**Framed pivot shower door: product brief**

**Who needs it and why**
- Householders and landlords with a shower tray in a recess between two tiled walls. They want a clear door that swings open, shuts easily and keeps the floor dry.
- Merchants want one stock item for left and right opening.

**Fit**
- Finished recess width: anything from 870 to 900 mm.
- Stands on a flat tray rim 45 mm wide. The frame, without its handle, stays on that rim.
- Height above the tray: between 1,650 and 2,050 mm.
- Goes up with ordinary hand tools. Wall-side fixings stay within reach and are covered afterwards.

**Use**
- Opens outward to at least 90 degrees, with at least 600 mm clear to walk through.
- Stays shut by itself. Opens with no more than 35 N at the handle, and always by a push from inside.
- At least 25 mm of finger room behind the outside handle.
- Someone will lean on the handle: 200 N downward must neither damage the door nor shift the leaf.
- Water from normal showering stays in the tray.

**Environment and standards**
- Daily wetting, soap and household cleaners, 5 to 60 °C.
- Shower enclosure standard EN 14428, including safe behaviour if the panel breaks.

**Business**
- 20,000 doors a year.
- Middle of the market: it should look and feel solid, but cost matters.
- Complete door no heavier than 30 kg, so two people can carry it upstairs.

**Maker**
- A bathroom-fittings firm with sawing, machining, finishing and assembly. It has regular suppliers of sheet metalwork, castings, plastic and rubber mouldings, turned parts, extrusions, panels and standard hardware.

**Design reasoning**

**What the recess and the user ask**

The recess varies by 30 mm, but the panel can't. The frame must therefore take up the difference and leave a constant opening for the leaf. I choose a height of 1,850 mm, near the middle of the allowed range.

The panel is 6 mm toughened glass, 764 x 1,741 mm. It weighs 0.764 x 1.741 x 0.006 x 2,500 = 20 kg. At 8 mm it would weigh 26.6 kg, and with about 6 kg of frame and fittings the door would pass 30 kg.

With its fittings the leaf weighs about 205 N. A person leaning on the handle makes that 405 N, all on the lower pivot. The weight also hangs to one side of the axis: (205 x 313 + 200 x 652) / 1,766 = 110 N sideways at each pivot.

**Taking up 30 mm without touching the glass**

Cutting the rails on site would change the opening by up to 30 mm, and toughened glass can't be trimmed to follow. Instead, each side has a channel screwed to the wall and an upright that slides in it. Each channel draws out 15 mm, so the door spans 870 to 900 mm while the uprights stay 788 mm apart. Fully drawn out, 22 mm of upright is still inside the channel.

The fitter squares the frame, drills through the channel and drives four locking screws a side. The upright's back wall is 3.5 mm thick where they land. They sit 25 mm above or below the wall screws. Level with them, a locking screw's cup would stand in the wall screw's path.

**Where the leaf turns**

The axis stands 80 mm in from the pivot upright. At 27 mm, with the block close to the upright, the handle would meet the wall of an 870 mm recess at about 92 degrees. At 80 mm it does so at about 97. At 150 mm the way through would shrink to 591 mm, below target.

The axis lies in the plane of the glass's outer face, inside the frame's depth. The wide part swings outward and the 69 mm tail swings in.

**Holding glass without metal on it**

Pivots bearing on the edge of a drilled hole would load the glass at a point and fix the pane wherever the hole came out. Each pivot instead clamps the pane by friction. Two bosses pass through a 15 x 27 mm slot, inside an 11 mm wide gasket sleeve. The clamp can slide 2 mm every way before tightening, which squares and centres the leaf.

Two M5 screws at 2 N m pull about 2 / (0.25 x 0.005) = 1.6 kN each. With wet friction of 0.2 on two faces, the clamp holds 0.2 x 3,200 x 2 = 1,280 N, or 640 N if the gaskets relax by half. The load is 405 N down. The 110 N sideways acts 39 mm from the clamp's middle and adds a twist of 4.3 N m, or about 330 N of friction at a mean radius of 13 mm. Together they take √(405² + 110² + 330²) = 534 N, so relaxed gaskets leave little in hand. The bosses stop 1 mm short of the clamp plate, so the screws squeeze only the gaskets.

The block's neck is 26 x 4 mm and stands 4.4 mm from the pin's axis: 405 x 4.4 / 69 + 405 / 104 = 30 MPa. The sideways load adds about 110 x 11 / 451 = 3 MPa. Even doubled for the 0.4 mm fillet at the foot, the total of 33 MPa is about a third of cast zinc's yield, some 200 MPa. A 6 mm stainless pin turns in a flanged plastic bush. The upper pin's collar has 1 mm of end play, so the leaf can't lift out.

**Staying shut, opening from inside**

A latch could trap someone, and a single catch would pull the seal in at one height only. Two 6 x 3 mm magnet strips run up the closing edge instead, one in a soft nose on the leaf and one in a rigid seal on the frame. They act as stop, catch and seal. I estimate 26 N at the handle from the magnets and 2 N from the bottom wiper, still to be tested. The soft nose follows the frame's strip, and a slam ends on a rigid shield behind it.

**Keeping water in at three edges**

One ribbed grip section fits all three sealed glass edges. At the pivot edge it carries a curved fin. At the bottom it carries a wiper that laps the rail's inner side by 3 mm, or 1 to 5 mm over the pane's adjustment, and a lip that sheds water into the tray. The bottom seal must run unbroken past the pivot, so the block stands 2.4 mm off the glass and its foot clears the seal by 2.2 mm.

PVC grows more than aluminium: 57 x 10⁻⁶ x 1,759 x 40 = 4 mm by 60 °C. The frame seal is cut 5 mm short for that. The top edge stays open.

**Handle**

The bar stands on two 18 mm posts at 205 mm centres. The gap to the glass is about 32 mm at the rims of its dished back. Inside are a 28 mm knob to draw the door shut and a 10 mm one. Each knob's spigot seats on a brass insert in the post, which sets the soft washers' squeeze at 20 per cent.

**Processes at 20,000 a year**

- **Frame profiles:** extruded 6063 aluminium, sawn, drilled in jigs and anodised. Walls are 1.2 mm or more, and screw ports in the rails save separate corner brackets.
- **Pivot bodies, clamp plates, bases and handle:** zinc die castings, chrome plated. They need draft and cored thick sections. Only threads and fits are machined.
- **Seals:** rigid PVC grips co-extruded with TPU fins and nose, with walls near 1 mm. The frame seal is PVC alone.
- **Covers, cups, caps, packers, gaskets and washers:** injection moulded, with ramped or slotted catches that leave the tool.
- **Knobs and inserts:** turned brass. **Pins:** cold headed, with a rolled knurl.
- **Bought:** glass, magnet strip, bushes, plugs, studs and screws.

**Order of assembly**

1. Press the bushes into the bases and screw these to the rails. Press the pins into the pivot bodies.
2. Clamp the pivots to the glass in a jig and push on their covers.
3. Engage both rails on the pins, snap in the frame seal and screw on the uprights.
4. On site, drill and plug the walls. Push on the channels, stand the door on the tray and fix the channels to the walls.
5. Square the frame, drill, drive the locking screws and cap all sixteen. Seal the frame to the tray and walls with silicone.
6. Feed the bottom seal past the lower pivot. From beside the block, slip in under it the thickest packer that fits, with a dab of silicone to hold it on the foot. Then push on the side seals. Fit the handle.

**Check against the brief**

- **Recess 870 to 900 mm:** met.
- **Either hand:** met. The door turns over, the bottom seal goes on whichever edge is then the lower one, and the fitter crops the side seals' soft parts at the end that comes on top.
- **Height:** met, 1,850 mm.
- **45 mm rim:** met, 38.6 mm over the channels.
- **Outward 90 degrees:** met, about 97 in the narrowest recess. A safe end to the swing is missed: the wall or the frame ends it, because the door has no stop of its own. Thrown open, it could burst the pane or crush fingers, so soft buffers must catch the leaf first, but not before 90 degrees. Their place and size have to be worked out.
- **600 mm clear:** met, 661 mm past the long knob at 90 degrees.
- **Stays shut, 35 N to open:** 28 N estimated, to be tested.
- **Push from inside:** met, there is no latch.
- **Finger room:** met, about 32 mm.
- **200 N on the handle:** to be tested. By sum the clamps hold, but with little in hand once relaxed. They rely on gasket friction, and 2 N m must not be exceeded on the clamp screws. The gaskets' real squeeze is uncertain. A hard plastic packer between the lower pivot's foot and the bottom seal therefore carries the pane's edge if they slip, at the cost of one more part to fit on site. The gap is 0.2 to 4.2 mm over the pane's adjustment, so each door comes with eight packers, 0.7 to 4.2 mm thick in steps of 0.5 mm. The model shows the 2.2 mm one, for a pane in the middle of its adjustment. With the thickest that fits, the pane can sink by less than 0.5 mm. In a gap under 0.7 mm none fits, and a slipping pane would come to rest on the sleeve in its slot. The assembly jig must therefore leave at least 0.7 mm there at both pivots, since either may be the lower one.
- **Water:** missed. A slit of about 2.5 x 10 mm remains at each lower corner, and a little spray may pass the one by the pivot. The wiper folds as it crosses the rail and may stay folded on top of it. A soft pad on the rail must close the slit by the pivot, and the wiper must be reshaped to seal where it comes to rest. The fitter also seals the frame to the tray and walls with silicone.
- **Wet use, 5 to 60 °C:** growth is allowed for; ageing in soap and cleaners is to be tested.
- **EN 14428:** to be tested. The pane is specified as toughened safety glass to EN 12150, which breaks into small blunt pieces, but how this drilled and slotted pane breaks isn't shown yet. A clamp pushed to the end of its travel has only 0.9 mm of sleeve between boss and glass. Whether that keeps the metal off under load must be worked out, and the sleeve thickened if not.
- **Hand tools, fixings covered and in reach:** met. The sixteen screws driven on site face into the shower, open to a drill and screwdriver, and each gets a cap.
- **30 kg:** met, about 26 kg.
- **Middle-market cost:** not costed. Parts and assembly must be priced at 20,000 a year before release.

**To do next**

The model below still lacks all of this, and its release waits for both steps and for the other tests, sums and pricing still open above.

1. Work out the buffers and draw them in, then load and slam a door.
2. Draw in the new sealing at the rail, then spray it.

design.py (build123d, millimetres) builds the pieces and their assembly, and ends with product, the parts list, where each made piece names the folder of its shop programs. Its other words: bodies: what moves as one, the first standing still; joins: how the copies of a body hold; joints: a tree, each at 0 in the pose drawn; holds_by: the pair that keeps a setting, or hand, or load; stops: copies that meet at the end of a range; order: each copy with the way it comes from, and how far; show: about six seconds of the product at work; stands: false if it is held, hung or bolted down; mounted: what a wall, door or bench holds; bends: pressed aside as the other moves; carries: the load of its use; yearly: how many are made in a year; spec: the ratings, loads, sizes and flows of such a product.

FILE: design.py
"""Framed pivot shower door for recesses of 870 to 900. y = 0 is the frame's middle plane, the shower lies toward +y."""
from math import copysign, radians, tan

from build123d import *


# Frame; the tops of its profiles are open. Tray and walls belong to the bathroom.
HEIGHT = 1850
OPENING = 788  # between the uprights
EDGE_R = 0.4  # corners of the extrusions
RAIL_H, RAIL_D, RAIL_BOW, RAIL_R = 43, 16, 0.5, 1.6
RAIL_T, RAIL_DECK = 1.5, 3  # wall, and the thicker wall under the pivot
PORT_Z, PORT_D, PORT_SLIT = (8, 26), 3.2, 1.6  # screw ports
UPRIGHT_W, UPRIGHT_D, UPRIGHT_BOX, UPRIGHT_T = 38, 17, 34, 1.5
PAD_X, PAD_T = 12, 3.5  # the back wall is thicker where the locking screws go
GROOVE_W, GROOVE_D, MOUTH_W, MOUTH_D = 7.4, 7, 6.4, 4.4  # the frame seal snaps in behind its narrower mouth
CHANNEL_W, CHANNEL_T, CHANNEL_BOW, FLANGE_Y, CURL_R = 40, 1.2, 2, 26.5, 2.2
CHANNEL_PLAY, CHANNEL_RIBS = 0.4, (6.5, 20)
CHANNEL_X = OPENING / 2 + 1  # its open edge; each channel can be drawn out 15 further
LEG_Y = UPRIGHT_D / 2 + CHANNEL_T  # back of the flat leg

# Fixings
FIX_PITCH, WALL_Y, LOCK_X = 485, 18, 14
STAGGER = 25  # the locking screws leave the wall screws and their caps free
FIX_Z = [(i - 1.5) * FIX_PITCH for i in range(4)]
LOCK_Z = [z + copysign(STAGGER, z) for z in FIX_Z]
CORNER_Z = [end * (HEIGHT / 2 - z) for end in (-1, 1) for z in PORT_Z]
PILOT_X = CHANNEL_X - OPENING / 2 + LOCK_X  # the uprights are sold without these pilots: the fitter drills them once the width is set
LONG_SCREW, LOCK_SCREW = (4, 30), (3.5, 12)
LONG_CLEAR, LOCK_CLEAR, PILOT_D, ACCESS_D = 4.5, 3.9, 2.8, 8.5
CUP_D, CUP_H, CUP_BORE, CUP_FLOOR = 11.5, 10.5, 9, 1.8
CUP_LIPS, CUP_MOUTH, CUP_SLOT, LIP_W, LIP_H = 3, 8, 7, 3, 3.4  # the lips that hold the cap's barbs
CAP_D, CAP_T, CAP_PLUG, CAP_WALL, CAP_SLIT = 13, 1.2, 5, 0.9, 1.5  # the head overhangs its cup, for a fingernail
CAP_NECK, CAP_BARB, CAP_CATCH = CUP_MOUTH - 0.1, CUP_MOUTH + 0.8, LIP_H + 0.45  # the barbs' backs slope 45 degrees
PLUG_D, PLUG_L, PLUG_BORE = 6, 30, 3

# Leaf
GLASS_T = 6
CLOSING_GAP, PIVOT_GAP, RAIL_GAP = 13, 11, 11
END_PLAY = 1  # at the upper pivot
GLASS_W = OPENING - CLOSING_GAP - PIVOT_GAP
GLASS_Z = RAIL_H + RAIL_GAP
GLASS_H = HEIGHT - 2 * GLASS_Z - END_PLAY
LEAF_X, LEAF_Z = (CLOSING_GAP - PIVOT_GAP) / 2, GLASS_Z + GLASS_H / 2
GASKET_T, GASKET_SET = 2, 1.6  # free and squeezed; clamp gaskets 90 Shore A, handle washers 70
SLEEVE_D, SLEEVE_H, SLEEVE_BORE = 11, 2.8, 9.2  # keeps the metal off the holes in the glass
ADJUST = 2  # each clamp slides so far every way on the pane before it is tightened, which squares and centres the leaf
HANDLE_HOLE, SLOT_W = 12, SLEEVE_D + 2 * ADJUST
SWING = 172  # folded back to the wall channel, with no wall in the way

# Pivots
AXIS_X = OPENING / 2 - 80
BLOCK_W, BLOCK_H, BLOCK_T, BLOCK_BOW = 32, 45, 4.7, 2
RELIEF = 0.8  # the block stands on a pad, so that the bottom seal can be fed past it
CLAMP_IN, CLAMP_H, CLAMP_PITCH = 27, 34, 12  # the clamp's middle from the glass edge
CLAMP_YS = (-CLAMP_PITCH / 2, CLAMP_PITCH / 2)
GASKET_W, GASKET_H = BLOCK_W - 1, CLAMP_H - 1
POCKET_W, POCKET_L, POCKET_D, SPINE_W = 3.5, 24, 4, 11  # coring beside the bosses, over the slot in the glass
TAKE_UP = 1  # the bosses end short of the plate, so the screws' whole pull squeezes the gaskets
BOSS_D, BOSS_H = 8.8, GLASS_T + 2 * GASKET_SET - TAKE_UP
CLAMP_D, CLAMP_L, CLAMP_CORE, CLAMP_TAP, CLAMP_DRILL = 5, 16, 4.2, 11, 12.4  # M5 at 2 N m, 1.6 kN each
CLAMP_HEAD, CLAMP_CLEAR, PLATE_T = 11.2, 5.5, 5.5  # ISO 10642 countersink
COVER_T, COVER_DEEP, COVER_PLAY, COVER_LIFT = 1.2, 6, 0.05, 0.4  # its rim stands clear of the gasket
BEAD_W, BEAD_L, BEAD_H = 0.25, 8, 1.2  # inside both ends of the cover, ramped both ways
NOTCH_L, NOTCH_H = 6, 1  # to pry the cover off
PLATE_W, PLATE_H, PLATE_R = BLOCK_W - 2 * (COVER_T + COVER_PLAY), CLAMP_H - 2 * (COVER_T + COVER_PLAY), 2
LEDGE_Z, LEDGE_W, RIM_W = COVER_LIFT + BEAD_H, 0.4, 2  # the beads click in under the plate's ledge, the cover lies on its rim
BASE_L, BASE_W, BASE_T = 36, 12.4, 2
SOCKET_D, SOCKET_H, SOCKET_HOLE, BASE_PITCH = 10.8, 7, 11, 24
BASE_SCREW, BASE_HEAD, BASE_CLEAR, BASE_PILOT = (2.9, 9.5), 5.5, 3.2, 2.3  # ISO 7050
BUSH_BORE, BUSH_D, BUSH_L, BUSH_FLANGE, BUSH_T = 6, 8, 8, 12, 1  # flanged bush 6 x 8 x 8 in an H7 seat
JOURNAL_D, JOURNAL_L, COLLAR_D, COLLAR_T, COLLAR_R, SHANK_D, SHANK_L = 5.95, 9, 10, 0.8, 0.3, 7, 3.9
FOOT_W, FOOT_T, FOOT_R, FOOT_DRAFT, NECK_T = 26, 4, 6, 1.5, 4  # the foot clears the bottom seal with the pane set lowest
FOOT_DROP = RAIL_GAP - BASE_T - BUSH_T - COLLAR_T  # from the glass edge to the foot's underside
FOOT_Y = -CLAMP_IN - FOOT_DROP
PIN_AT = Pos(0, FOOT_Y, -GASKET_SET - RELIEF) * Rot(90, 0, 0)  # in the pivot body, z out of the foot's underside
TIGHT = 0.1  # the pin's knurl in its reamed hole, drawn plain over its crests

# Handle
HANDLE_X, HANDLE_PITCH = -OPENING / 2 + 56, 205
POST_YS = (-HANDLE_PITCH / 2, HANDLE_PITCH / 2)
POST_D, POST_L, BAR_T, BAR_R = 18, 28.5, 9, 3
BACK_T, BACK_R = 5.5, 1.5  # the bar's back, where the fingers pull, is a shallow dish between round rims
LONG_KNOB, SHORT_KNOB, KNOB_CHAMFER = 28, 10, 1
TOMMY_D, TOMMY_L, TOMMY_Z = 3, 4, 5  # a pin in this hole draws the knob tight
POST_CORE, POST_TAP, POST_DRILL = 10.6, 13.6, 15.2  # a full post would cast porous
FLANGE_D, FLANGE_T = 17.4, 1.5  # the insert's flange seats on the end of the post
INSERT_D, INSERT_PITCH, INSERT_L, INSERT_LEAD = 12, 1, 12, 0.7  # M12 x 1
UNDERCUT_D, UNDERCUT_L, PEG_D, PEG_PITCH = 10.4, 2, 2, 13  # the thread's run-out; holes for a pin spanner
SPIGOT_D, LEAD_IN, ROOT_R = 9, 0.5, 0.4
SPIGOT_L = GLASS_T + 2 * GASKET_SET  # the knob seats on the insert's flange, which sets the squeeze
SPIGOT_END = Pos(0, 0, -SPIGOT_L) * Rot(180, 0, 0)
STUD_D, STUD_L, STUD_CORE, STUD_MOUTH, STUD_IN, KNOB_TAP, KNOB_DRILL = 6, 20, 5, 6.4, 10, 11.6, 13.2  # M6

# Seals: rigid grips, with soft fins and a soft nose co-extruded on them
GRIP, SEAL_T, GRIP_GAP = 8, 1, 0.3  # one grip for all three glass edges
GRIP_RIBS = ((4, 0.1), (7.3, 0.3))  # from the glass edge, and how far each is drawn into the glass
GRIP_W = GLASS_T + 2 * (GRIP_GAP + SEAL_T)
SOFT_T = 0.7  # walls of the noses, tips of the fins
MAGNET_W, MAGNET_T, MAGNET_PLAY = 6, 3, 0.3  # the two noses meet as stop, catch and seal
HOLLOW_W, HOLLOW_T = MAGNET_W + MAGNET_PLAY, MAGNET_T + MAGNET_PLAY
NOSE_W, NOSE_H = HOLLOW_W + 2 * SOFT_T, HOLLOW_T + 2 * SOFT_T
NOSE_NECK, NOSE_PROUD, SHIELD_L = 0.8, 1, 6.5  # the leaf's nose floats before a rigid shield, on which a slam ends
LEAF_MAGNET = (-SEAL_T - NOSE_NECK - NOSE_W / 2, GRIP_W / 2 + NOSE_PROUD - NOSE_H / 2)
FRAME_MAGNET = (CLOSING_GAP + LEAF_MAGNET[0], GLASS_T / 2 + LEAF_MAGNET[1] + NOSE_H)  # square behind the leaf's
HOOK_PLAY, HOOK_FLOAT, HOOK_L = 0.05, 0.35, 1.7  # the frame seal's hooks in their groove
FIN_Y, FIN_SWEEP, FIN_PRESS = -1.5, 3.5, 0.3  # the upright fin, drawn free; its grip holds up to 2 off the edge of a narrow pane
WIPER_Y, WIPER_LAP, WIPER_PRESS = GRIP_W / 2 - 0.8, ADJUST + 1, 0.4  # the wiper laps the rail's inner side at every height of the pane, and bears on it
DRIP_Y, DRIP_DROP, DRIP_MITRE = 11, 5, 45  # the drip lip stays above the rail; its ends are cut back from the frame seal
GROWTH = 5  # room over the upright lengths of PVC, which grow up to 4 more than the frame at 60 C
FRAME_SEAL_L = HEIGHT - 2 * RAIL_H - GROWTH
SIDE_SEAL_L = GLASS_H - 2 * GRIP  # the side grips are cropped to stand on the bottom seal, either way up
FIN_UNDER, FIN_OVER = ADJUST + 0.5, ADJUST + GROWTH  # their fin and nose end clear of the rails; the fitter crops the end that comes on top
SIDE_FIN_L = HEIGHT - 2 * RAIL_H - FIN_UNDER - FIN_OVER
BOTTOM_SEAL_L = GLASS_W + 2 * SEAL_T
PACKER_W, PACKER_D, PACKER_T = 16, 5, FOOT_DROP - FOOT_T - SEAL_T  # for a pane in the middle of its adjustment; the others of the set differ in thickness only

UP = (Align.CENTER, Align.CENTER, Align.MIN)
DOWN = (Align.CENTER, Align.CENTER, Align.MAX)
RIGHT = (Align.MIN, Align.CENTER)
CORNER = (Align.MIN, Align.MIN)


def drilled(d, depth, point=118):
    """A blind hole from z = 0 downward, ending in the drill's point."""
    with BuildPart() as hole:
        Cylinder(d / 2, depth, align=DOWN)
        with Locations((0, 0, -depth)):
            Cone(0, d / 2, d / 2 / tan(radians(point / 2)), align=DOWN)
    return hole.part


def make_wall_channel():
    front = -UPRIGHT_D / 2 - CHANNEL_PLAY
    with BuildPart() as channel:
        with BuildSketch() as section:
            with BuildLine():  # bowed show leg
                inner = SagittaArc((0, front), (CHANNEL_W, front), -CHANNEL_BOW)
                outer = SagittaArc((0, front - CHANNEL_T), (CHANNEL_W, front - CHANNEL_T), -CHANNEL_BOW)
                Line(inner @ 0, outer @ 0)
                Line(inner @ 1, outer @ 1)
            make_face()
            for x in CHANNEL_RIBS:
                with Locations((x, front)):
                    Rectangle(CHANNEL_T, front - (inner @ (x / CHANNEL_W)).Y + CHANNEL_T / 2, align=(Align.CENTER, Align.MAX))
            with BuildLine():  # flat leg with its curled lip
                y = LEG_Y - CHANNEL_T / 2
                r = CURL_R - CHANNEL_T / 2
                leg = Line((CHANNEL_W - CHANNEL_T / 2, y), (CURL_R, y))
                JernArc(leg @ 1, leg % 1, r, -180)
                offset(amount=CHANNEL_T / 2)
            make_face()
            with BuildLine():  # base and wall flange with its curled lip
                x = CHANNEL_W - CHANNEL_T / 2
                base = Line((x, front - CHANNEL_T / 2), (x, FLANGE_Y - CURL_R))
                JernArc(base @ 1, base % 1, r, 180)
                offset(amount=CHANNEL_T / 2)
            make_face()
            fillet(section.vertices().group_by(Axis.X)[0].filter_by(lambda v: v.Y < 0), EDGE_R)
        extrude(amount=HEIGHT / 2, both=True)
        with Locations(*[Pos(CHANNEL_W, WALL_Y, z) * Rot(0, 90, 0) for z in FIX_Z]):
            Hole(LONG_CLEAR / 2, CHANNEL_T)
        with Locations(*[Pos(LOCK_X, LEG_Y, z) * Rot(-90, 0, 0) for z in LOCK_Z]):
            Hole(LOCK_CLEAR / 2, CHANNEL_T)
    return channel.part


def upright(groove):
    """A box with two legs toward the wall; x = 0 faces the opening."""
    with BuildPart() as post:
        with BuildSketch() as section:
            Rectangle(UPRIGHT_W, UPRIGHT_D, align=RIGHT)
            with Locations((UPRIGHT_T, 0)):
                Rectangle(UPRIGHT_BOX - 2 * UPRIGHT_T, UPRIGHT_D - 2 * UPRIGHT_T, align=RIGHT, mode=Mode.SUBTRACT)
            with Locations((UPRIGHT_BOX, 0)):
                Rectangle(UPRIGHT_W, UPRIGHT_D - 2 * UPRIGHT_T, align=RIGHT, mode=Mode.SUBTRACT)
            back = UPRIGHT_D / 2
            Polygon((PAD_X - PAD_T, back), (PAD_X, back - PAD_T), (UPRIGHT_BOX, back - PAD_T), (UPRIGHT_BOX, back), align=None)
            if groove:
                Rectangle(groove + UPRIGHT_T, GROOVE_W + 2 * UPRIGHT_T, align=RIGHT)
                Rectangle(groove, MOUTH_W, align=RIGHT, mode=Mode.SUBTRACT)
            fillet(section.vertices(), EDGE_R)
            if groove:
                with Locations((MOUTH_D, 0)):
                    Rectangle(groove - MOUTH_D, GROOVE_W, align=RIGHT, mode=Mode.SUBTRACT)
        extrude(amount=HEIGHT / 2, both=True)
        with Locations(*[Pos(UPRIGHT_BOX, 0, z) * Rot(0, 90, 0) for z in CORNER_Z]):
            CounterBoreHole(LONG_CLEAR / 2, ACCESS_D / 2, UPRIGHT_T, UPRIGHT_BOX)
        with Locations(*[Pos(PILOT_X, UPRIGHT_D / 2, z) * Rot(-90, 0, 0) for z in LOCK_Z]):
            Hole(PILOT_D / 2, PAD_T)
    return post.part


def make_pivot_upright():
    return upright(0)


def make_closing_upright():
    return upright(GROOVE_D)


def make_rail():
    """z = 0 is the face on the tray; turned over, it is the top rail."""
    side = RAIL_D / 2 - RAIL_BOW
    with BuildPart() as rail:
        with BuildSketch(Plane.YZ) as section:
            with BuildLine():
                Polyline((0, 0), (side, 0))
                SagittaArc((side, 0), (side, RAIL_H), -RAIL_BOW)
                Polyline((side, RAIL_H), (0, RAIL_H))
                mirror(about=Plane.YZ)
            make_face()
            fillet(section.vertices().filter_by(lambda v: abs(v.X) > 1), RAIL_R)
            with BuildSketch(mode=Mode.SUBTRACT):
                offset(section.sketch_local, -RAIL_T)
                with Locations((0, RAIL_H)):
                    Rectangle(RAIL_D, 2 * RAIL_DECK, mode=Mode.SUBTRACT)
                with Locations((0, PORT_Z[1])):  # cross web
                    Rectangle(RAIL_D, RAIL_T, mode=Mode.SUBTRACT)
                Rectangle(RAIL_T, 2 * PORT_Z[0], mode=Mode.SUBTRACT)  # stem
            with Locations(*[(0, z) for z in PORT_Z]):
                Circle(PORT_D / 2 + RAIL_T)
                Circle(PORT_D / 2, mode=Mode.SUBTRACT)
                Rectangle(PORT_SLIT, PORT_D, align=(Align.CENTER, Align.MIN), mode=Mode.SUBTRACT)
        extrude(amount=OPENING / 2, both=True)
        with Locations((AXIS_X, 0, RAIL_H)):
            Hole(SOCKET_HOLE / 2, RAIL_DECK)
            with GridLocations(BASE_PITCH, 0, 2, 1):
                Hole(BASE_PILOT / 2, RAIL_DECK)
    return rail.part


def make_glass():
    with BuildPart() as glass:
        with BuildSketch(Plane.XZ):
            with Locations((LEAF_X, 0)):
                Rectangle(GLASS_W, GLASS_H)
            with Locations(*[(HANDLE_X, y) for y in POST_YS]):
                Circle(HANDLE_HOLE / 2, mode=Mode.SUBTRACT)
            with Locations(*[(AXIS_X, end * (GLASS_H / 2 - CLAMP_IN)) for end in (-1, 1)]):
                SlotCenterToCenter(CLAMP_PITCH, SLOT_W, rotation=90, mode=Mode.SUBTRACT)
        extrude(amount=-GLASS_T)
    return glass.part


def pivot_casting():
    """z = 0 is the back of the block, z points out of the glass, the foot reaches under its edge."""
    top, low = CLAMP_H / 2, CLAMP_H / 2 - BLOCK_H
    with BuildPart() as body:
        with BuildSketch():
            with Locations((0, top - BLOCK_H / 2)):
                RectangleRounded(BLOCK_W, BLOCK_H, 1.2)
        extrude(amount=BLOCK_T + BLOCK_BOW + 1, taper=1.5)
        with BuildSketch(Plane.YZ):  # bowed face
            with BuildLine():
                SagittaArc((low, BLOCK_T), (top, BLOCK_T), BLOCK_BOW)
                Polyline((top, BLOCK_T), (top, 0), (low, 0), (low, BLOCK_T))
            make_face()
        extrude(amount=BLOCK_W, both=True, mode=Mode.INTERSECT)
        fillet(body.faces().sort_by(Axis.Z)[-1].edges(), 0.6)
        with BuildSketch():  # pad on the gasket
            RectangleRounded(GASKET_W, GASKET_H, 2)
        extrude(amount=-RELIEF, taper=3)
        with BuildSketch(Plane.XY.offset(-RELIEF)):
            with GridLocations(SPINE_W + POCKET_W, 0, 2, 1):
                RectangleRounded(POCKET_W, POCKET_L, 1.5)
        extrude(amount=POCKET_D, taper=3, mode=Mode.SUBTRACT)
        fillet(body.faces().filter_by(Plane.XY).group_by(Axis.Z)[-1].edges(), 0.8)
        with Locations(*[(0, y, -RELIEF) for y in CLAMP_YS]):
            Cone(BOSS_D / 2 - 0.1, BOSS_D / 2 + 0.1, BOSS_H, align=DOWN)
        fillet(body.edges().filter_by(GeomType.CIRCLE).filter_by(lambda e: e.is_closed).group_by(Axis.Z)[-1], ROOT_R)
        with BuildSketch(Plane.XZ.offset(-FOOT_Y)) as neck:
            Trapezoid(FOOT_W, NECK_T, 88, align=(Align.CENTER, Align.MIN))
        extrude(amount=FOOT_Y - low - 0.5)
        with BuildSketch(Plane.XZ.offset(-FOOT_Y)):  # foot
            add(neck.sketch_local)
            with Locations((0, PIN_AT.position.Z)):
                Circle(FOOT_R)
            make_hull()
        extrude(amount=-FOOT_T)
        with Locations(Pos(0, FOOT_Y + FOOT_T) * Rot(-FOOT_DRAFT, 0, 0)):  # draft on the foot's top
            Box(FOOT_W, 1, 2 * FOOT_R, align=(Align.CENTER, Align.MIN, Align.MAX), mode=Mode.SUBTRACT)
        fillet(body.edges().sort_by_distance((0, FOOT_Y + FOOT_T, 0))[0], ROOT_R)
    return body.part


def make_pivot_body():
    with BuildPart() as body:
        add(pivot_casting())
        with Locations(PIN_AT):
            add(drilled(SHANK_D, FOOT_T), mode=Mode.SUBTRACT)
        with Locations(*[Pos(0, y, -RELIEF - BOSS_H) * Rot(180, 0, 0) for y in CLAMP_YS]):
            Hole(CLAMP_D / 2, CLAMP_TAP)
            add(drilled(CLAMP_CORE, CLAMP_DRILL), mode=Mode.SUBTRACT)
    return body.part


def make_clamp_plate():
    with BuildPart() as plate:
        with BuildSketch():
            RectangleRounded(PLATE_W, PLATE_H - 2 * LEDGE_W, PLATE_R)
        extrude(amount=LEDGE_Z)
        with BuildSketch(Plane.XY.offset(LEDGE_Z)):
            RectangleRounded(PLATE_W, PLATE_H, PLATE_R)
        extrude(amount=COVER_LIFT + COVER_DEEP - LEDGE_Z, taper=1.5)
        chamfer(plate.edges().group_by(Axis.Z)[-1], 0.6)
        with BuildSketch(Plane.XY.offset(PLATE_T)):
            RectangleRounded(PLATE_W - 3 * RIM_W, PLATE_H - 3 * RIM_W, PLATE_R)
        extrude(amount=COVER_DEEP, taper=-15, mode=Mode.SUBTRACT)
        fillet(plate.faces().filter_by(Plane.XY).group_by(Axis.Z)[-2].edges(), 0.5)
        with Locations(*[(0, y, PLATE_T) for y in CLAMP_YS]):
            CounterSinkHole(CLAMP_CLEAR / 2, CLAMP_HEAD / 2, counter_sink_angle=90)
    return plate.part


def make_pivot_cover():
    """z = 0 is its rim."""
    with BuildPart() as cover:
        with BuildSketch():
            RectangleRounded(BLOCK_W, CLAMP_H, PLATE_R + COVER_T)
        extrude(amount=COVER_DEEP + COVER_T, taper=0.6)
        fillet(cover.edges().group_by(Axis.Z)[-1], COVER_T + 0.6)
        with BuildSketch():
            RectangleRounded(BLOCK_W - 2 * COVER_T, CLAMP_H - 2 * COVER_T, PLATE_R)
        extrude(amount=COVER_DEEP, taper=0.6, mode=Mode.SUBTRACT)
        fillet(cover.faces().filter_by(Plane.XY).sort_by(Axis.Z)[1].edges(), 0.6)
        with BuildSketch(Plane.YZ):
            wall = CLAMP_H / 2 - COVER_T
            Polygon((wall, 0), (wall, BEAD_H + COVER_PLAY), (wall - BEAD_W, BEAD_H + COVER_PLAY - BEAD_W), (wall - BEAD_W, 2 * BEAD_W), align=None)
            mirror(about=Plane.YZ)
        extrude(amount=BEAD_L / 2, both=True)
        with BuildSketch(Plane.YZ):
            Trapezoid(NOTCH_L, NOTCH_H, 60, align=(Align.CENTER, Align.MIN))
        extrude(amount=BLOCK_W, both=True, mode=Mode.SUBTRACT)
    return cover.part


def make_clamp_gasket():
    """z = 0 lies on the glass, the sleeve goes into its slot."""
    with BuildPart() as gasket:
        with BuildSketch():
            RectangleRounded(GASKET_W, GASKET_H, 2)
        extrude(amount=GASKET_T)
        with BuildSketch():
            SlotCenterToCenter(CLAMP_PITCH, SLEEVE_D, rotation=90)
        extrude(amount=-SLEEVE_H)
        with BuildSketch():
            SlotCenterToCenter(CLAMP_PITCH, SLEEVE_BORE, rotation=90)
        extrude(amount=SLEEVE_H, both=True, mode=Mode.SUBTRACT)
    return gasket.part

def make_pivot_pin():
    """z = 0 is the collar's face under the foot; the knurled shank points up."""
    with BuildPart() as pin:
        Cylinder((SHANK_D + TIGHT) / 2, SHANK_L, align=UP)
        Cylinder(JOURNAL_D / 2, COLLAR_T + JOURNAL_L, align=DOWN)
        ends = pin.edges().filter_by(GeomType.CIRCLE).sort_by(Axis.Z)
        chamfer([ends[0], ends[-1]], LEAD_IN)
        Cylinder(COLLAR_D / 2, COLLAR_T, align=DOWN)
        fillet(pin.edges().filter_by(GeomType.CIRCLE).group_by(SortBy.RADIUS)[-1], COLLAR_R)
    return pin.part


def make_pivot_base():
    """z = 0 lies on the rail, the socket goes down into it."""
    with BuildPart() as base:
        with BuildSketch():
            RectangleRounded(BASE_L, BASE_W, 3)
        extrude(amount=BASE_T, taper=3)
        fillet(base.edges().group_by(Axis.Z)[-1], 0.8)  # the wiper rides over this edge
        with BuildSketch():
            Circle(SOCKET_D / 2)
        extrude(amount=-SOCKET_H, taper=1.2)
        with Locations((0, 0, BASE_T)):
            Hole(BUSH_D / 2)
            with GridLocations(BASE_PITCH, 0, 2, 1):
                CounterSinkHole(BASE_CLEAR / 2, BASE_HEAD / 2, counter_sink_angle=90)
    return base.part

def handle_casting():
    """z = 0 is the end of the posts; the die parts at the middle of the bar."""
    middle, half = POST_L + BAR_T / 2, POST_D / 2
    with BuildPart() as handle:
        with BuildSketch(Plane.XY.offset(middle)):
            SlotCenterToCenter(HANDLE_PITCH, POST_D, rotation=90)
        extrude(amount=BAR_T / 2, taper=2)
        fillet(handle.edges().group_by(Axis.Z)[-1], BAR_R)
        with BuildSketch(Plane.XZ) as back:
            with BuildLine():
                sides = Polyline((0.2 - half, POST_L - 2), (-half, middle), (half, middle), (half - 0.2, POST_L - 2))
                ThreePointArc(sides @ 1, (0, POST_L + BAR_T - BACK_T), sides @ 0)
            make_face()
            fillet(back.vertices().group_by(Axis.Y)[0], BACK_R)
        extrude(amount=HANDLE_PITCH / 2, both=True)
        with Locations(*[(0, y) for y in POST_YS]):
            Cone(FLANGE_D / 2, half, middle, align=UP)  # draft on the posts
        with BuildSketch():
            with Locations(*[(0, y) for y in POST_YS]):
                Circle(POST_CORE / 2)
        extrude(amount=POST_L + BAR_T - BAR_R, taper=1, mode=Mode.SUBTRACT)
        fillet(handle.edges().filter_by(GeomType.CIRCLE).filter_by(lambda e: e.is_closed).group_by(Axis.Z)[-1], 1.5)
    return handle.part


def make_handle_bar():
    with BuildPart() as handle:
        add(handle_casting())
        with Locations(*[Pos(0, y) * Rot(180, 0, 0) for y in POST_YS]):
            Hole(INSERT_D / 2, POST_TAP)
            add(drilled(INSERT_D - INSERT_PITCH, POST_DRILL), mode=Mode.SUBTRACT)
    return handle.part


def make_post_insert():
    """Threaded outside, tapped M6 through; z = 0 lies on the end of the post."""
    with BuildPart() as insert:
        Cylinder(UNDERCUT_D / 2, UNDERCUT_L, align=UP)
        with Locations((0, 0, UNDERCUT_L)):
            Cylinder(INSERT_D / 2, INSERT_L - UNDERCUT_L, align=UP)
        chamfer(insert.edges().sort_by(Axis.Z)[-1], INSERT_LEAD)
        Cylinder(FLANGE_D / 2, FLANGE_T, align=DOWN)
        with Locations((0, 0, INSERT_L)):
            CounterSinkHole(STUD_D / 2, STUD_MOUTH / 2, counter_sink_angle=90)
        with GridLocations(PEG_PITCH, 0, 2, 1):
            Cylinder(PEG_D / 2, FLANGE_T, align=DOWN, mode=Mode.SUBTRACT)
    return insert.part


def knob(length):
    """z = 0 lies on the inner washer, the spigot goes through the glass."""
    with BuildPart() as body:
        Cylinder(POST_D / 2, length, align=UP)
        Cylinder(SPIGOT_D / 2, SPIGOT_L, align=DOWN)
        rims = body.edges().filter_by(GeomType.CIRCLE).group_by(Axis.Z)
        fillet(rims[1].sort_by(SortBy.RADIUS)[0], ROOT_R)
        chamfer(body.edges().sort_by(Axis.Z)[-1], KNOB_CHAMFER)
        chamfer(body.edges().sort_by(Axis.Z)[0], LEAD_IN)
        with Locations(SPIGOT_END):
            CounterSinkHole(STUD_D / 2, STUD_MOUTH / 2, KNOB_TAP, 90)
            add(drilled(STUD_CORE, KNOB_DRILL, 140), mode=Mode.SUBTRACT)
        with Locations(Pos(0, -POST_D / 2, TOMMY_Z) * Rot(90, 0, 0)):
            add(drilled(TOMMY_D, TOMMY_L), mode=Mode.SUBTRACT)
    return body.part


def make_long_knob():
    return knob(LONG_KNOB)


def make_short_knob():
    return knob(SHORT_KNOB)


def make_handle_washer():
    with BuildPart() as washer:
        Cylinder(POST_D / 2, GASKET_T, align=UP)
        Cylinder(SLEEVE_D / 2, SLEEVE_H, align=DOWN)
        Hole(SLEEVE_BORE / 2)
    return washer.part


def grip():
    """The ribbed U that pushes onto the glass: x runs from its edge into the pane."""
    with BuildSketch() as u:
        with Locations((-SEAL_T, 0)):
            Rectangle(GRIP + SEAL_T, GRIP_W, align=RIGHT)
        Rectangle(GRIP, GRIP_W - 2 * SEAL_T, align=RIGHT, mode=Mode.SUBTRACT)
        for x, bite in GRIP_RIBS:
            with Locations((x, 0)):
                with GridLocations(0, GRIP_W - 2 * SEAL_T, 1, 2):
                    Circle(GRIP_GAP + bite)
    return u.sketch


def nose():
    """The hollow that carries a magnet strip."""
    with BuildSketch() as box:
        RectangleRounded(NOSE_W, NOSE_H, SOFT_T)
        Rectangle(HOLLOW_W, HOLLOW_T, mode=Mode.SUBTRACT)
    return box.sketch


def make_magnet_seal():
    """The grip's outer leg runs on as the shield."""
    with BuildPart() as seal:
        with BuildSketch():
            add(grip())
            with Locations((-SEAL_T - SHIELD_L, -GRIP_W / 2)):
                Rectangle(SHIELD_L, SEAL_T, align=CORNER)
        extrude(amount=SIDE_SEAL_L / 2, both=True)
    return seal.part


def make_magnet_nose():
    """The magnet hangs on a neck and a bowed wall, so that it can follow the frame's."""
    tip, back, shield = LEAF_MAGNET[0] - NOSE_W / 2, LEAF_MAGNET[1] - NOSE_H / 2, SEAL_T - GRIP_W / 2
    bow = back - shield
    with BuildPart() as soft:
        with BuildSketch():
            with BuildLine():
                x, y = tip + SOFT_T / 2, shield + SOFT_T / 2
                FilletPolyline((x, back + SOFT_T), (x, y), (-SEAL_T, y), radius=bow - SOFT_T / 2)
                offset(amount=SOFT_T / 2)
            make_face()
            with Locations((-SEAL_T, 0)):
                Rectangle(SEAL_T, GRIP_W, align=RIGHT, mode=Mode.SUBTRACT)
            with Locations((-SEAL_T - NOSE_NECK, GRIP_W / 2 - SOFT_T)):
                Rectangle(NOSE_NECK, SOFT_T, align=CORNER)
            with Locations(LEAF_MAGNET):
                add(nose())
        extrude(amount=SIDE_FIN_L / 2, both=True)
    return soft.part


def make_frame_seal():
    """x = 0 lies on the closing upright, the hooked legs snap into its groove."""
    flank, crest, catch = MOUTH_W / 2 - HOOK_PLAY, GROOVE_W / 2 - HOOK_PLAY, -MOUTH_D - HOOK_FLOAT
    face = FRAME_MAGNET[1] - NOSE_H / 2
    with BuildPart() as seal:
        with BuildSketch():
            Polygon((0, flank), (catch, flank), (catch, crest), (catch - 0.4, crest), (catch - HOOK_L, flank - 0.2),
                    (catch - HOOK_L, flank - SEAL_T), (0, flank - SEAL_T), align=None)
            mirror(about=Plane.XZ)
            with Locations((0, -GROOVE_W / 2 - SEAL_T)):
                Rectangle(SEAL_T, GROOVE_W / 2 + SEAL_T + face, align=CORNER)
            with Locations((0, face)):
                Rectangle(FRAME_MAGNET[0] - HOLLOW_W / 2, SEAL_T, align=CORNER)
            with Locations(FRAME_MAGNET):
                add(nose())
        extrude(amount=FRAME_SEAL_L / 2, both=True)
    return seal.part


def fin(root, heading, tip):
    """A curved fin that tapers from its root to its tip."""
    with BuildSketch() as blade:
        with BuildLine(mode=Mode.PRIVATE):
            spine = TangentArc(root, tip, tangent=heading)
        with BuildLine():
            flanks = [ThreePointArc(*[spine @ t + (spine % t).rotate(Axis.Z, turn) * (SEAL_T + t * (SOFT_T - SEAL_T)) / 2 for t in (0, 0.5, 1)]) for turn in (90, -90)]
            for end in (0, 1):
                Line(flanks[0] @ end, flanks[1] @ end)
        make_face()
    return blade.sketch


def plain_grip(length):
    with BuildPart() as seal:
        with BuildSketch():
            add(grip())
        extrude(amount=length / 2, both=True)
    return seal.part


def make_upright_seal():
    return plain_grip(SIDE_SEAL_L)


def make_bottom_seal():
    return plain_grip(BOTTOM_SEAL_L)


def make_upright_fin():
    with BuildPart() as soft:
        with BuildSketch():
            with Locations((-SEAL_T - SOFT_T, 0)):
                Rectangle(SOFT_T, GRIP_W, align=RIGHT)
            add(fin((-SEAL_T, FIN_Y), (-1, 0), (-PIVOT_GAP - FIN_PRESS, FIN_Y + FIN_SWEEP)))
        extrude(amount=SIDE_FIN_L / 2, both=True)
    return soft.part


def make_bottom_fin():
    """The wiper passes behind the pivot's foot and shuts the gap to the rail; the lip sheds water into the tray."""
    side, tip = GRIP_W / 2, -RAIL_GAP - WIPER_LAP
    lean = RAIL_D / 2 - RAIL_BOW - WIPER_PRESS - GLASS_T / 2
    with BuildPart() as soft:
        with BuildSketch():
            Polygon((-SEAL_T, WIPER_Y), (-SEAL_T, side), (SEAL_T, side), (SEAL_T, side + SOFT_T), (-SEAL_T - SOFT_T, side + SOFT_T),
                    (-3 * SEAL_T, side + 0.1), (tip, lean + SOFT_T), (tip, lean), align=None)
            add(fin((0, side), (0, 1), (-DRIP_DROP, DRIP_Y)))
        extrude(amount=BOTTOM_SEAL_L / 2, both=True)
        for end in (-1, 1):  # mitred, so that the wiper keeps its full length
            split(bisect_by=Plane((0, WIPER_Y, end * BOTTOM_SEAL_L / 2), z_dir=(0, tan(radians(DRIP_MITRE)), end)), keep=Keep.BOTTOM)
    return soft.part


def make_packer():
    """z = 0 lies under the bottom seal, y = 0 is the glass's outer face; the underside follows the draft of the pivot's foot."""
    near, far = [(GLASS_T + side * PACKER_D) / 2 for side in (-1, 1)]
    under = [(y, -PACKER_T - (y + GASKET_SET + RELIEF) * tan(radians(FOOT_DRAFT))) for y in (near, far)]
    with BuildPart() as packer:
        with BuildSketch(Plane.YZ):
            Polygon(*under, (far, 0), (near, 0), align=None)
        extrude(amount=PACKER_W / 2, both=True)
    return packer.part


def cup_slots():
    """The room under each lip, open through the floor."""
    with BuildPart() as slots:
        with BuildSketch():
            with PolarLocations(CUP_SLOT / 2, CUP_LIPS):
                Rectangle(CUP_D, LIP_W, align=RIGHT)
        extrude(amount=CUP_H - LIP_H)
        Cone(CUP_BORE / 2 + 0.1, CUP_BORE / 2, CUP_H - LIP_H, align=UP, mode=Mode.INTERSECT)
    return slots.part


def make_screw_cup():
    with BuildPart() as cup:
        Cone(CUP_D / 2 - 0.1, CUP_D / 2, CUP_H, align=UP)
        with Locations((0, 0, CUP_FLOOR)):
            Cone(CUP_BORE / 2 - 0.1, CUP_BORE / 2, CUP_H - CUP_FLOOR, align=UP, mode=Mode.SUBTRACT)
        Hole(LONG_CLEAR / 2)
        with BuildSketch(Plane.XY.offset(CUP_H)):
            with PolarLocations(CUP_MOUTH / 2, CUP_LIPS):
                Rectangle(1, LIP_W, align=RIGHT)
        extrude(amount=-LIP_H)
        add(cup_slots(), mode=Mode.SUBTRACT)
    return cup.part


def make_screw_cap():
    """z = 0 lies on the cup's rim, the six barbed legs snap in under its lips."""
    neck, barb = CAP_NECK / 2, CAP_BARB / 2
    with BuildPart() as cap:
        with BuildSketch(Plane.XZ):
            Polygon((neck - CAP_WALL, 0), (neck - CAP_WALL + 0.05, -CAP_PLUG), (neck - 0.05, -CAP_PLUG),
                    (barb, -CAP_CATCH - 0.2), (barb, -CAP_CATCH), (neck, -LIP_H), (neck, 0), align=None)
        revolve(axis=Axis.Z)
        with PolarLocations(0, 3, angular_range=180):
            Box(CAP_SLIT, CUP_D, CAP_PLUG, align=DOWN, mode=Mode.SUBTRACT)
        Cylinder(CAP_D / 2, CAP_T, align=UP)
        fillet(cap.edges().sort_by(Axis.Z)[-1], 0.8)
    return cap.part


def make_tapping_screw(d, length):
    """Pan head with a cross recess."""
    with BuildPart() as screw:
        with BuildSketch(Plane.XZ):
            Polygon((0, -length), (0.1 * d, -length), (d / 2, 0.8 * d - length), (d / 2, 0), (0.95 * d, 0),
                    (0.95 * d, 0.48 * d), (0.64 * d, 0.83 * d), (0, 0.83 * d), align=None)
        revolve(axis=Axis.Z)
        with Locations((0, 0, 0.83 * d)):
            with PolarLocations(0, 2, angular_range=180):
                Box(d, 0.2 * d, 0.45 * d, align=DOWN, mode=Mode.SUBTRACT)
    return screw.part


def make_countersunk_screw(d, length, head, socket=None):
    """z = 0 is the top of the head; hexagon socket, or else a cross recess."""
    with BuildPart() as screw:
        Cylinder(d / 2, length, align=DOWN)
        chamfer(screw.edges().sort_by(Axis.Z)[0], 0.5)
        Cone(d / 2, head / 2, (head - d) / 2, align=DOWN)
        with BuildSketch():
            if socket:
                RegularPolygon(socket / 2, 6, major_radius=False)
            else:
                Rectangle(d, 0.2 * d)
                Rectangle(0.2 * d, d)
        extrude(amount=-0.4 * d, mode=Mode.SUBTRACT)
    return screw.part


def make_stud():
    with BuildPart() as stud:
        Cylinder(STUD_D / 2, STUD_L, align=DOWN)
        chamfer(stud.edges().sort_by(Axis.Z)[0], 0.6)
    return stud.part


def make_bush():
    with BuildPart() as bush:
        Cylinder(BUSH_D / 2, BUSH_L - BUSH_T, align=DOWN)
        chamfer(bush.edges().sort_by(Axis.Z)[0], 0.3)
        Cylinder(BUSH_FLANGE / 2, BUSH_T, align=UP)
        Hole(BUSH_BORE / 2)
        chamfer(bush.edges().group_by(Axis.Z)[-1].sort_by(SortBy.RADIUS)[0], 0.3)
    return bush.part


def make_wall_plug():
    with BuildPart() as plug:
        Cylinder(PLUG_D / 2, PLUG_L, align=DOWN)
        chamfer(plug.edges().sort_by(Axis.Z)[0], 0.8)
        Hole(PLUG_BORE / 2)
    return plug.part


def make_magnet_strip():
    with BuildPart() as strip:
        Box(MAGNET_W, MAGNET_T, SIDE_SEAL_L)
    return strip.part


if __name__ == "__main__":
    channel, rail, base, bush = make_wall_channel(), make_rail(), make_pivot_base(), make_bush()
    body, pin, plate, cover = make_pivot_body(), make_pivot_pin(), make_clamp_plate(), make_pivot_cover()
    gasket, washer, insert, stud = make_clamp_gasket(), make_handle_washer(), make_post_insert(), make_stud()
    cup, cap, plug, magnet = make_screw_cup(), make_screw_cap(), make_wall_plug(), make_magnet_strip()
    long_screw, lock_screw = make_tapping_screw(*LONG_SCREW), make_tapping_screw(*LOCK_SCREW)
    base_screw = make_countersunk_screw(*BASE_SCREW, BASE_HEAD)
    clamp_screw = make_countersunk_screw(CLAMP_D, CLAMP_L, CLAMP_HEAD, socket=3)

    over = Rot(0, 180, 0)
    right, left = Pos(0, 0, HEIGHT / 2), Pos(0, 0, HEIGHT / 2) * over
    ends = [Pos(), Pos(0, 0, HEIGHT) * Rot(180, 0, 0)]
    bases = [end * Pos(AXIS_X, 0, RAIL_H) for end in ends]
    corners = [side * Pos(OPENING / 2 + groove + UPRIGHT_T, 0, z) * Rot(0, 90, 0) for side, groove in ((right, 0), (left, GROOVE_D)) for z in CORNER_Z]
    walls = [side * Pos(CHANNEL_X + CHANNEL_W - CHANNEL_T, WALL_Y, z) * Rot(0, -90, 0) for side in (right, left) for z in FIX_Z]
    locks = [side * Pos(CHANNEL_X + LOCK_X, LEG_Y, z) * Rot(-90, 0, 0) for side in (right, left) for z in LOCK_Z]

    outside, inside = Rot(90, 0, 0), Pos(0, GLASS_T, 0) * Rot(90, 180, 0)  # the glass faces, z pointing away
    seated, flanged = Pos(0, 0, GASKET_SET), Pos(0, 0, GASKET_SET + FLANGE_T)
    clamps = [Pos(AXIS_X, 0, LEAF_Z) * way * Pos(0, 0, CLAMP_IN - GLASS_H / 2) for way in (Pos(), over)]
    plates = [at * inside * seated for at in clamps]
    posts = [Pos(HANDLE_X, 0, LEAF_Z + y) for y in POST_YS]
    pane = Pos(LEAF_X, GLASS_T / 2, LEAF_Z)
    closing_edge, pivot_edge = pane * Pos(-GLASS_W / 2, 0, 0), pane * Pos(GLASS_W / 2, 0, 0) * over
    bottom_edge = pane * Pos(0, 0, -GLASS_H / 2) * Rot(0, -90, 0)
    cropped = Pos(0, 0, RAIL_H + FIN_UNDER + SIDE_FIN_L / 2 - LEAF_Z)

    assembly = Compound(children=[
        *[side * Pos(CHANNEL_X, 0, 0) * channel for side in (right, left)],  # Wall channel
        right * Pos(OPENING / 2, 0, 0) * make_pivot_upright(),  # Pivot upright-1
        left * Pos(OPENING / 2, 0, 0) * make_closing_upright(),  # Closing upright-1
        *[end * rail for end in ends],  # Rail
        *[at * long_screw for at in corners],  # Corner screw
        *[at * base for at in bases],  # Pivot base
        *[at * Pos(x, 0, BASE_T) * base_screw for at in bases for x in (-BASE_PITCH / 2, BASE_PITCH / 2)],  # Base screw
        *[at * Pos(0, 0, BASE_T) * bush for at in bases],  # Pivot bush
        Pos(-OPENING / 2, 0, RAIL_H + FRAME_SEAL_L / 2) * make_frame_seal(),  # Frame seal-1
        Pos(-OPENING / 2, 0, LEAF_Z) * Pos(*FRAME_MAGNET) * magnet,  # Magnet strip-1
        *[at * cup for at in walls + locks],  # Screw cup
        *[at * Pos(0, 0, CUP_H) * cap for at in walls + locks],  # Screw cap
        *[at * Pos(0, 0, CUP_FLOOR) * long_screw for at in walls],  # Wall screw
        *[at * Pos(0, 0, -CHANNEL_T) * plug for at in walls],  # Wall plug
        *[at * Pos(0, 0, CUP_FLOOR) * lock_screw for at in locks],  # Locking screw
        Pos(0, 0, LEAF_Z) * make_glass(),  # Glass-1
        *[at * face * gasket for face in (outside, inside) for at in clamps],  # Clamp gasket
        *[at * outside * seated * Pos(0, 0, RELIEF) * body for at in clamps],  # Pivot body
        *[at * Pos(0, 0, FOOT_Y) * pin for at in clamps],  # Pivot pin
        *[at * plate for at in plates],  # Clamp plate
        *[at * Pos(0, y, PLATE_T) * clamp_screw for at in plates for y in CLAMP_YS],  # Clamp screw
        *[at * Pos(0, 0, COVER_LIFT) * cover for at in plates],  # Pivot cover
        closing_edge * make_magnet_seal(),  # Magnet seal-1
        cropped * closing_edge * make_magnet_nose(),  # Magnet nose-1
        closing_edge * Pos(*LEAF_MAGNET) * magnet,  # Magnet strip-2
        pivot_edge * make_upright_seal(),  # Upright seal-1
        cropped * pivot_edge * make_upright_fin(),  # Upright fin-1
        bottom_edge * make_bottom_seal(),  # Bottom seal-1
        bottom_edge * make_bottom_fin(),  # Bottom fin-1
        clamps[0] * Pos(0, 0, -CLAMP_IN - SEAL_T) * make_packer(),  # Packer-1
        *[at * face * washer for face in (outside, inside) for at in posts],  # Handle washer
        Pos(HANDLE_X, 0, LEAF_Z) * outside * flanged * make_handle_bar(),  # Handle bar-1
        *[at * outside * flanged * insert for at in posts],  # Post insert
        posts[0] * inside * seated * make_short_knob(),  # Short knob-1
        posts[1] * inside * seated * make_long_knob(),  # Long knob-1
        *[at * inside * seated * Pos(0, 0, STUD_IN - SPIGOT_L - STUD_L) * over * stud for at in posts],  # Knob stud
    ])


def copies(name, first, last):
    return [f"{name}-{n}" for n in range(first, last + 1)]


def put(names, way, travel):
    return {"put": names, "from": way, "travel": travel}


def made(folder, material, finish, **more):
    return {"folder": folder, "material": material, "finish": finish, **more}

ABOVE, BELOW, FRONT, BACK, EAST, WEST = [0, 0, 1], [0, 0, -1], [0, -1, 0], [0, 1, 0], [1, 0, 0], [-1, 0, 0]
ALLOY, BRIGHT = "aluminium 6063-T6", "anodised aluminium"
A2 = {"material": "stainless steel 304", "finish": "stainless steel"}
SEALS = {"Magnet seal-1": "Magnet nose-1", "Upright seal-1": "Upright fin-1", "Bottom seal-1": "Bottom fin-1"}  # each grip and its soft part

product = {
    "name": "Framed pivot shower door",
    "yearly": 20000,
    "pieces": {
        "Wall channel": made("wall_channel", ALLOY, BRIGHT),
        "Pivot upright": made("pivot_upright", ALLOY, BRIGHT),
        "Closing upright": made("closing_upright", ALLOY, BRIGHT),
        "Rail": made("rail", ALLOY, BRIGHT),
        "Pivot body": made("pivot_body", "zinc", "chrome"),
        "Clamp plate": made("clamp_plate", "zinc", "chrome"),
        "Pivot base": made("pivot_base", "zinc", "chrome"),
        "Pivot cover": made("pivot_cover", "ABS", "chrome"),
        "Pivot pin": made("pivot_pin", **A2),
        "Clamp gasket": made("clamp_gasket", "TPU", "clear"),
        "Handle washer": made("handle_washer", "TPE", "grey plastic"),
        "Handle bar": made("handle_bar", "zinc", "chrome",
                           threads=[{"male": False, "d": INSERT_D, "pitch": INSERT_PITCH, "from": [0, y, 0], "to": [0, y, POST_TAP]} for y in POST_YS]),
        "Post insert": made("post_insert", "brass C360", "chrome",
                            threads=[{"male": True, "d": INSERT_D, "pitch": INSERT_PITCH, "from": [0, 0, UNDERCUT_L], "to": [0, 0, INSERT_L]}]),
        "Long knob": made("long_knob", "brass C360", "chrome"),
        "Short knob": made("short_knob", "brass C360", "chrome"),
        "Magnet seal": made("magnet_seal", "PVC", "clear", flexible=True),
        "Frame seal": made("frame_seal", "PVC", "clear", flexible=True),
        "Upright seal": made("upright_seal", "PVC", "clear", flexible=True),
        "Bottom seal": made("bottom_seal", "PVC", "clear", flexible=True),
        "Magnet nose": made("magnet_nose", "TPU", "clear"),
        "Upright fin": made("upright_fin", "TPU", "clear"),
        "Bottom fin": made("bottom_fin", "TPU", "clear"),
        "Screw cup": made("screw_cup", "PA6", "light grey plastic"),
        "Screw cap": made("screw_cap", "PP", "light grey plastic"),
        "Packer": made("packer", "PA6", "light grey plastic"),

        "Glass": {"bought": f"toughened safety glass EN 12150, {GLASS_W} x {GLASS_H} x {GLASS_T}, edges ground, drilled", "material": "glass", "finish": "clear", "grams": 19950},
        "Magnet strip": {"bought": f"flexible ferrite magnet strip {MAGNET_W} x {MAGNET_T}, Br 0.2 T, magnetised through its thickness, north face marked, cut to {SIDE_SEAL_L}",
                         "material": "bonded ferrite", "finish": "dark grey plastic", "grams": 112},  # both go in with north toward the shower
        "Pivot bush": {"bought": "flanged plain bush 6 x 8 x 8, flange 12, plastic", "material": "filled pa6 with solid lubricant", "finish": "dark grey plastic", "grams": 0.35},
        "Wall plug": {"bought": f"nylon wall plug {PLUG_D} x {PLUG_L}", "material": "PA6", "finish": "grey plastic", "grams": 0.7},
        "Corner screw": {"bought": "TAPPING 4x30", **A2},
        "Wall screw": {"bought": "TAPPING 4x30", **A2},
        "Locking screw": {"bought": "TAPPING 3.5x12", **A2},
        "Base screw": {"bought": "countersunk tapping screw ISO 7050 ST2.9 x 9.5", **A2, "grams": 0.4,
                       "threads": [{"male": True, "d": BASE_SCREW[0], "pitch": -1.1, "from": [0, 0, -1.3], "to": [0, 0, -BASE_SCREW[1]]}]},
        "Clamp screw": {"bought": "ISO10642 M5x16", **A2},
        "Knob stud": {"bought": "ROD M6x20", **A2},
    },
    "bodies": {
        "frame": ["Rail-1"],
        "leaf": ["Glass-1", "Packer-1", "Magnet strip-2", "Handle bar-1", "Short knob-1", "Long knob-1", *SEALS, *SEALS.values(),
                 *[c for name in ("Clamp gasket", "Clamp screw", "Handle washer") for c in copies(name, 1, 4)],
                 *[c for name in ("Pivot body", "Pivot pin", "Clamp plate", "Pivot cover", "Post insert", "Knob stud") for c in copies(name, 1, 2)]],
    },
    "joins": [
        *[[f"{a}-{n}", f"{b}-{n}", "press"] for n in (1, 2) for a, b in (("Pivot pin", "Pivot body"), ("Pivot bush", "Pivot base"))],
        *[[f"Pivot cover-{n}", f"Clamp plate-{n}", "snap"] for n in (1, 2)],
        *[[c, "Handle bar-1", "glue"] for c in copies("Post insert", 1, 2)],  # screwed in with thread lock
        *[[f"Screw cap-{n}", f"Screw cup-{n}", "snap"] for n in range(1, 17)],
        *[[c, "Glass-1", "clamp"] for c in SEALS],  # pushed on, held by their ribs
        *[[soft, rigid, "weld"] for rigid, soft in SEALS.items()],  # co-extruded: the two melts fuse in the die
        ["Knob stud-1", "Short knob-1", "glue"], ["Knob stud-2", "Long knob-1", "glue"],  # screwed in with thread lock
        ["Frame seal-1", "Closing upright-1", "snap"],
        ["Packer-1", "Pivot body-1", "glue"],  # a dab of the fitter's silicone
        ["Magnet strip-1", "Frame seal-1", "glue"], ["Magnet strip-2", "Magnet nose-1", "glue"],  # fed in, then bonded at both ends
    ],
    # The uprights slide in their channels only until the locking screws are driven, so the width is no joint
    "joints": [{"name": "swing", "type": "hinge", "on": "frame", "moves": "leaf", "at": [AXIS_X, 0, GLASS_Z], "axis": ABOVE, "range": [0, SWING],
                "holds_by": "hand"}],  # open, only the pivots' friction holds it; shut, the magnet strips do
    "stops": [{"joint": "swing", "at": 0, "between": ["Magnet nose-1", "Frame seal-1"]},
              {"joint": "swing", "at": SWING, "between": ["Bottom seal-1", "Wall channel-1"]}],  # the door has no stop of its own; in a recess the wall comes first
    "bends": [["Upright fin-1", "Pivot upright-1"], *[["Bottom fin-1", c] for c in ("Rail-1", "Pivot base-1", "Base screw-1", "Base screw-2")]],
    "order": [
        {"group": "magnet seal", "steps": [{"put": ["Magnet seal-1"]}, put(["Magnet nose-1"], WEST, 20), put(["Magnet strip-2"], ABOVE, HEIGHT)]},
        {"group": "upright seal", "steps": [{"put": ["Upright seal-1"]}, put(["Upright fin-1"], EAST, 20)]},
        {"group": "bottom seal", "steps": [{"put": ["Bottom seal-1"]}, put(["Bottom fin-1"], BACK, 20)]},
        {"group": "frame seal", "steps": [{"put": ["Frame seal-1"]}, put(["Magnet strip-1"], ABOVE, HEIGHT)]},
        {"group": "lower pivot", "steps": [{"put": ["Pivot body-1"]}, put(["Pivot pin-1"], BELOW, 20)]},
        {"group": "upper pivot", "steps": [{"put": ["Pivot body-2"]}, put(["Pivot pin-2"], ABOVE, 20)]},
        {"group": "handle", "steps": [{"put": ["Handle bar-1"]}, put(copies("Post insert", 1, 2), BACK, 30)]},
        {"group": "short knob", "steps": [{"put": ["Short knob-1"]}, put(["Knob stud-1"], FRONT, 30)]},
        {"group": "long knob", "steps": [{"put": ["Long knob-1"]}, put(["Knob stud-2"], FRONT, 30)]},
        {"group": "leaf", "steps": [
            {"put": ["Glass-1"]},
            put(copies("Clamp gasket", 1, 2), FRONT, 20), put(copies("Clamp gasket", 3, 4), BACK, 20),
            put(["@lower pivot"], FRONT, 40), put(["@upper pivot"], FRONT, 40),
            put(copies("Clamp plate", 1, 2), BACK, 20), put(copies("Clamp screw", 1, 4), BACK, 30), put(copies("Pivot cover", 1, 2), BACK, 20),
            put(["@bottom seal"], WEST, OPENING), put(["Packer-1"], EAST, 30), put(["@magnet seal"], WEST, 30), put(["@upright seal"], EAST, 30),
            put(copies("Handle washer", 1, 2), FRONT, 20), put(copies("Handle washer", 3, 4), BACK, 20),
            put(["@handle"], FRONT, 40), put(["@short knob"], BACK, 40), put(["@long knob"], BACK, 40)]},
        {"group": "top rail", "steps": [{"put": ["Rail-2"]}, put(["Pivot base-2"], BELOW, 20), put(copies("Base screw", 3, 4), BELOW, 20), put(["Pivot bush-2"], BELOW, 20)]},
        {"put": ["Rail-1"]}, put(["Pivot base-1"], ABOVE, 20), put(copies("Base screw", 1, 2), ABOVE, 20), put(["Pivot bush-1"], ABOVE, 20),
        put(["@leaf"], ABOVE, 60), put(["@top rail"], ABOVE, 60),
        put(["Pivot upright-1"], EAST, 60), put(copies("Corner screw", 1, 4), EAST, 80),
        put(["@frame seal"], WEST, 40), put(["Closing upright-1"], WEST, 60), put(copies("Corner screw", 5, 8), WEST, 80),
        put(["Wall channel-1"], EAST, 60), put(["Wall channel-2"], WEST, 60),
        put(copies("Wall plug", 1, 4), EAST, 20), put(copies("Wall plug", 5, 8), WEST, 20),
        put(copies("Screw cup", 1, 4), WEST, 15), put(copies("Wall screw", 1, 4), WEST, 45),
        put(copies("Screw cup", 5, 8), EAST, 15), put(copies("Wall screw", 5, 8), EAST, 45),
        put(copies("Screw cup", 9, 16), BACK, 20), put(copies("Locking screw", 1, 8), BACK, 30),
        put(copies("Screw cap", 1, 4), WEST, 10), put(copies("Screw cap", 5, 8), EAST, 10), put(copies("Screw cap", 9, 16), BACK, 15),
    ],
    "show": [{"move": {"swing": 90}, "seconds": 2.5}, {"move": {"swing": 90}, "seconds": 1}, {"move": {"swing": 0}, "seconds": 2.5}],
    "carries": [{"on": ["Handle bar-1"], "newtons": 200}],
    "spec": {"size": [None, None, HEIGHT], "grams": 25000, "use": "wet", "celsius": [5, 60]},
    "stands": False,
    "mounted": copies("Wall channel", 1, 2),  # the wall holds them through plugs and screws, and the tray carries the bottom rail
}
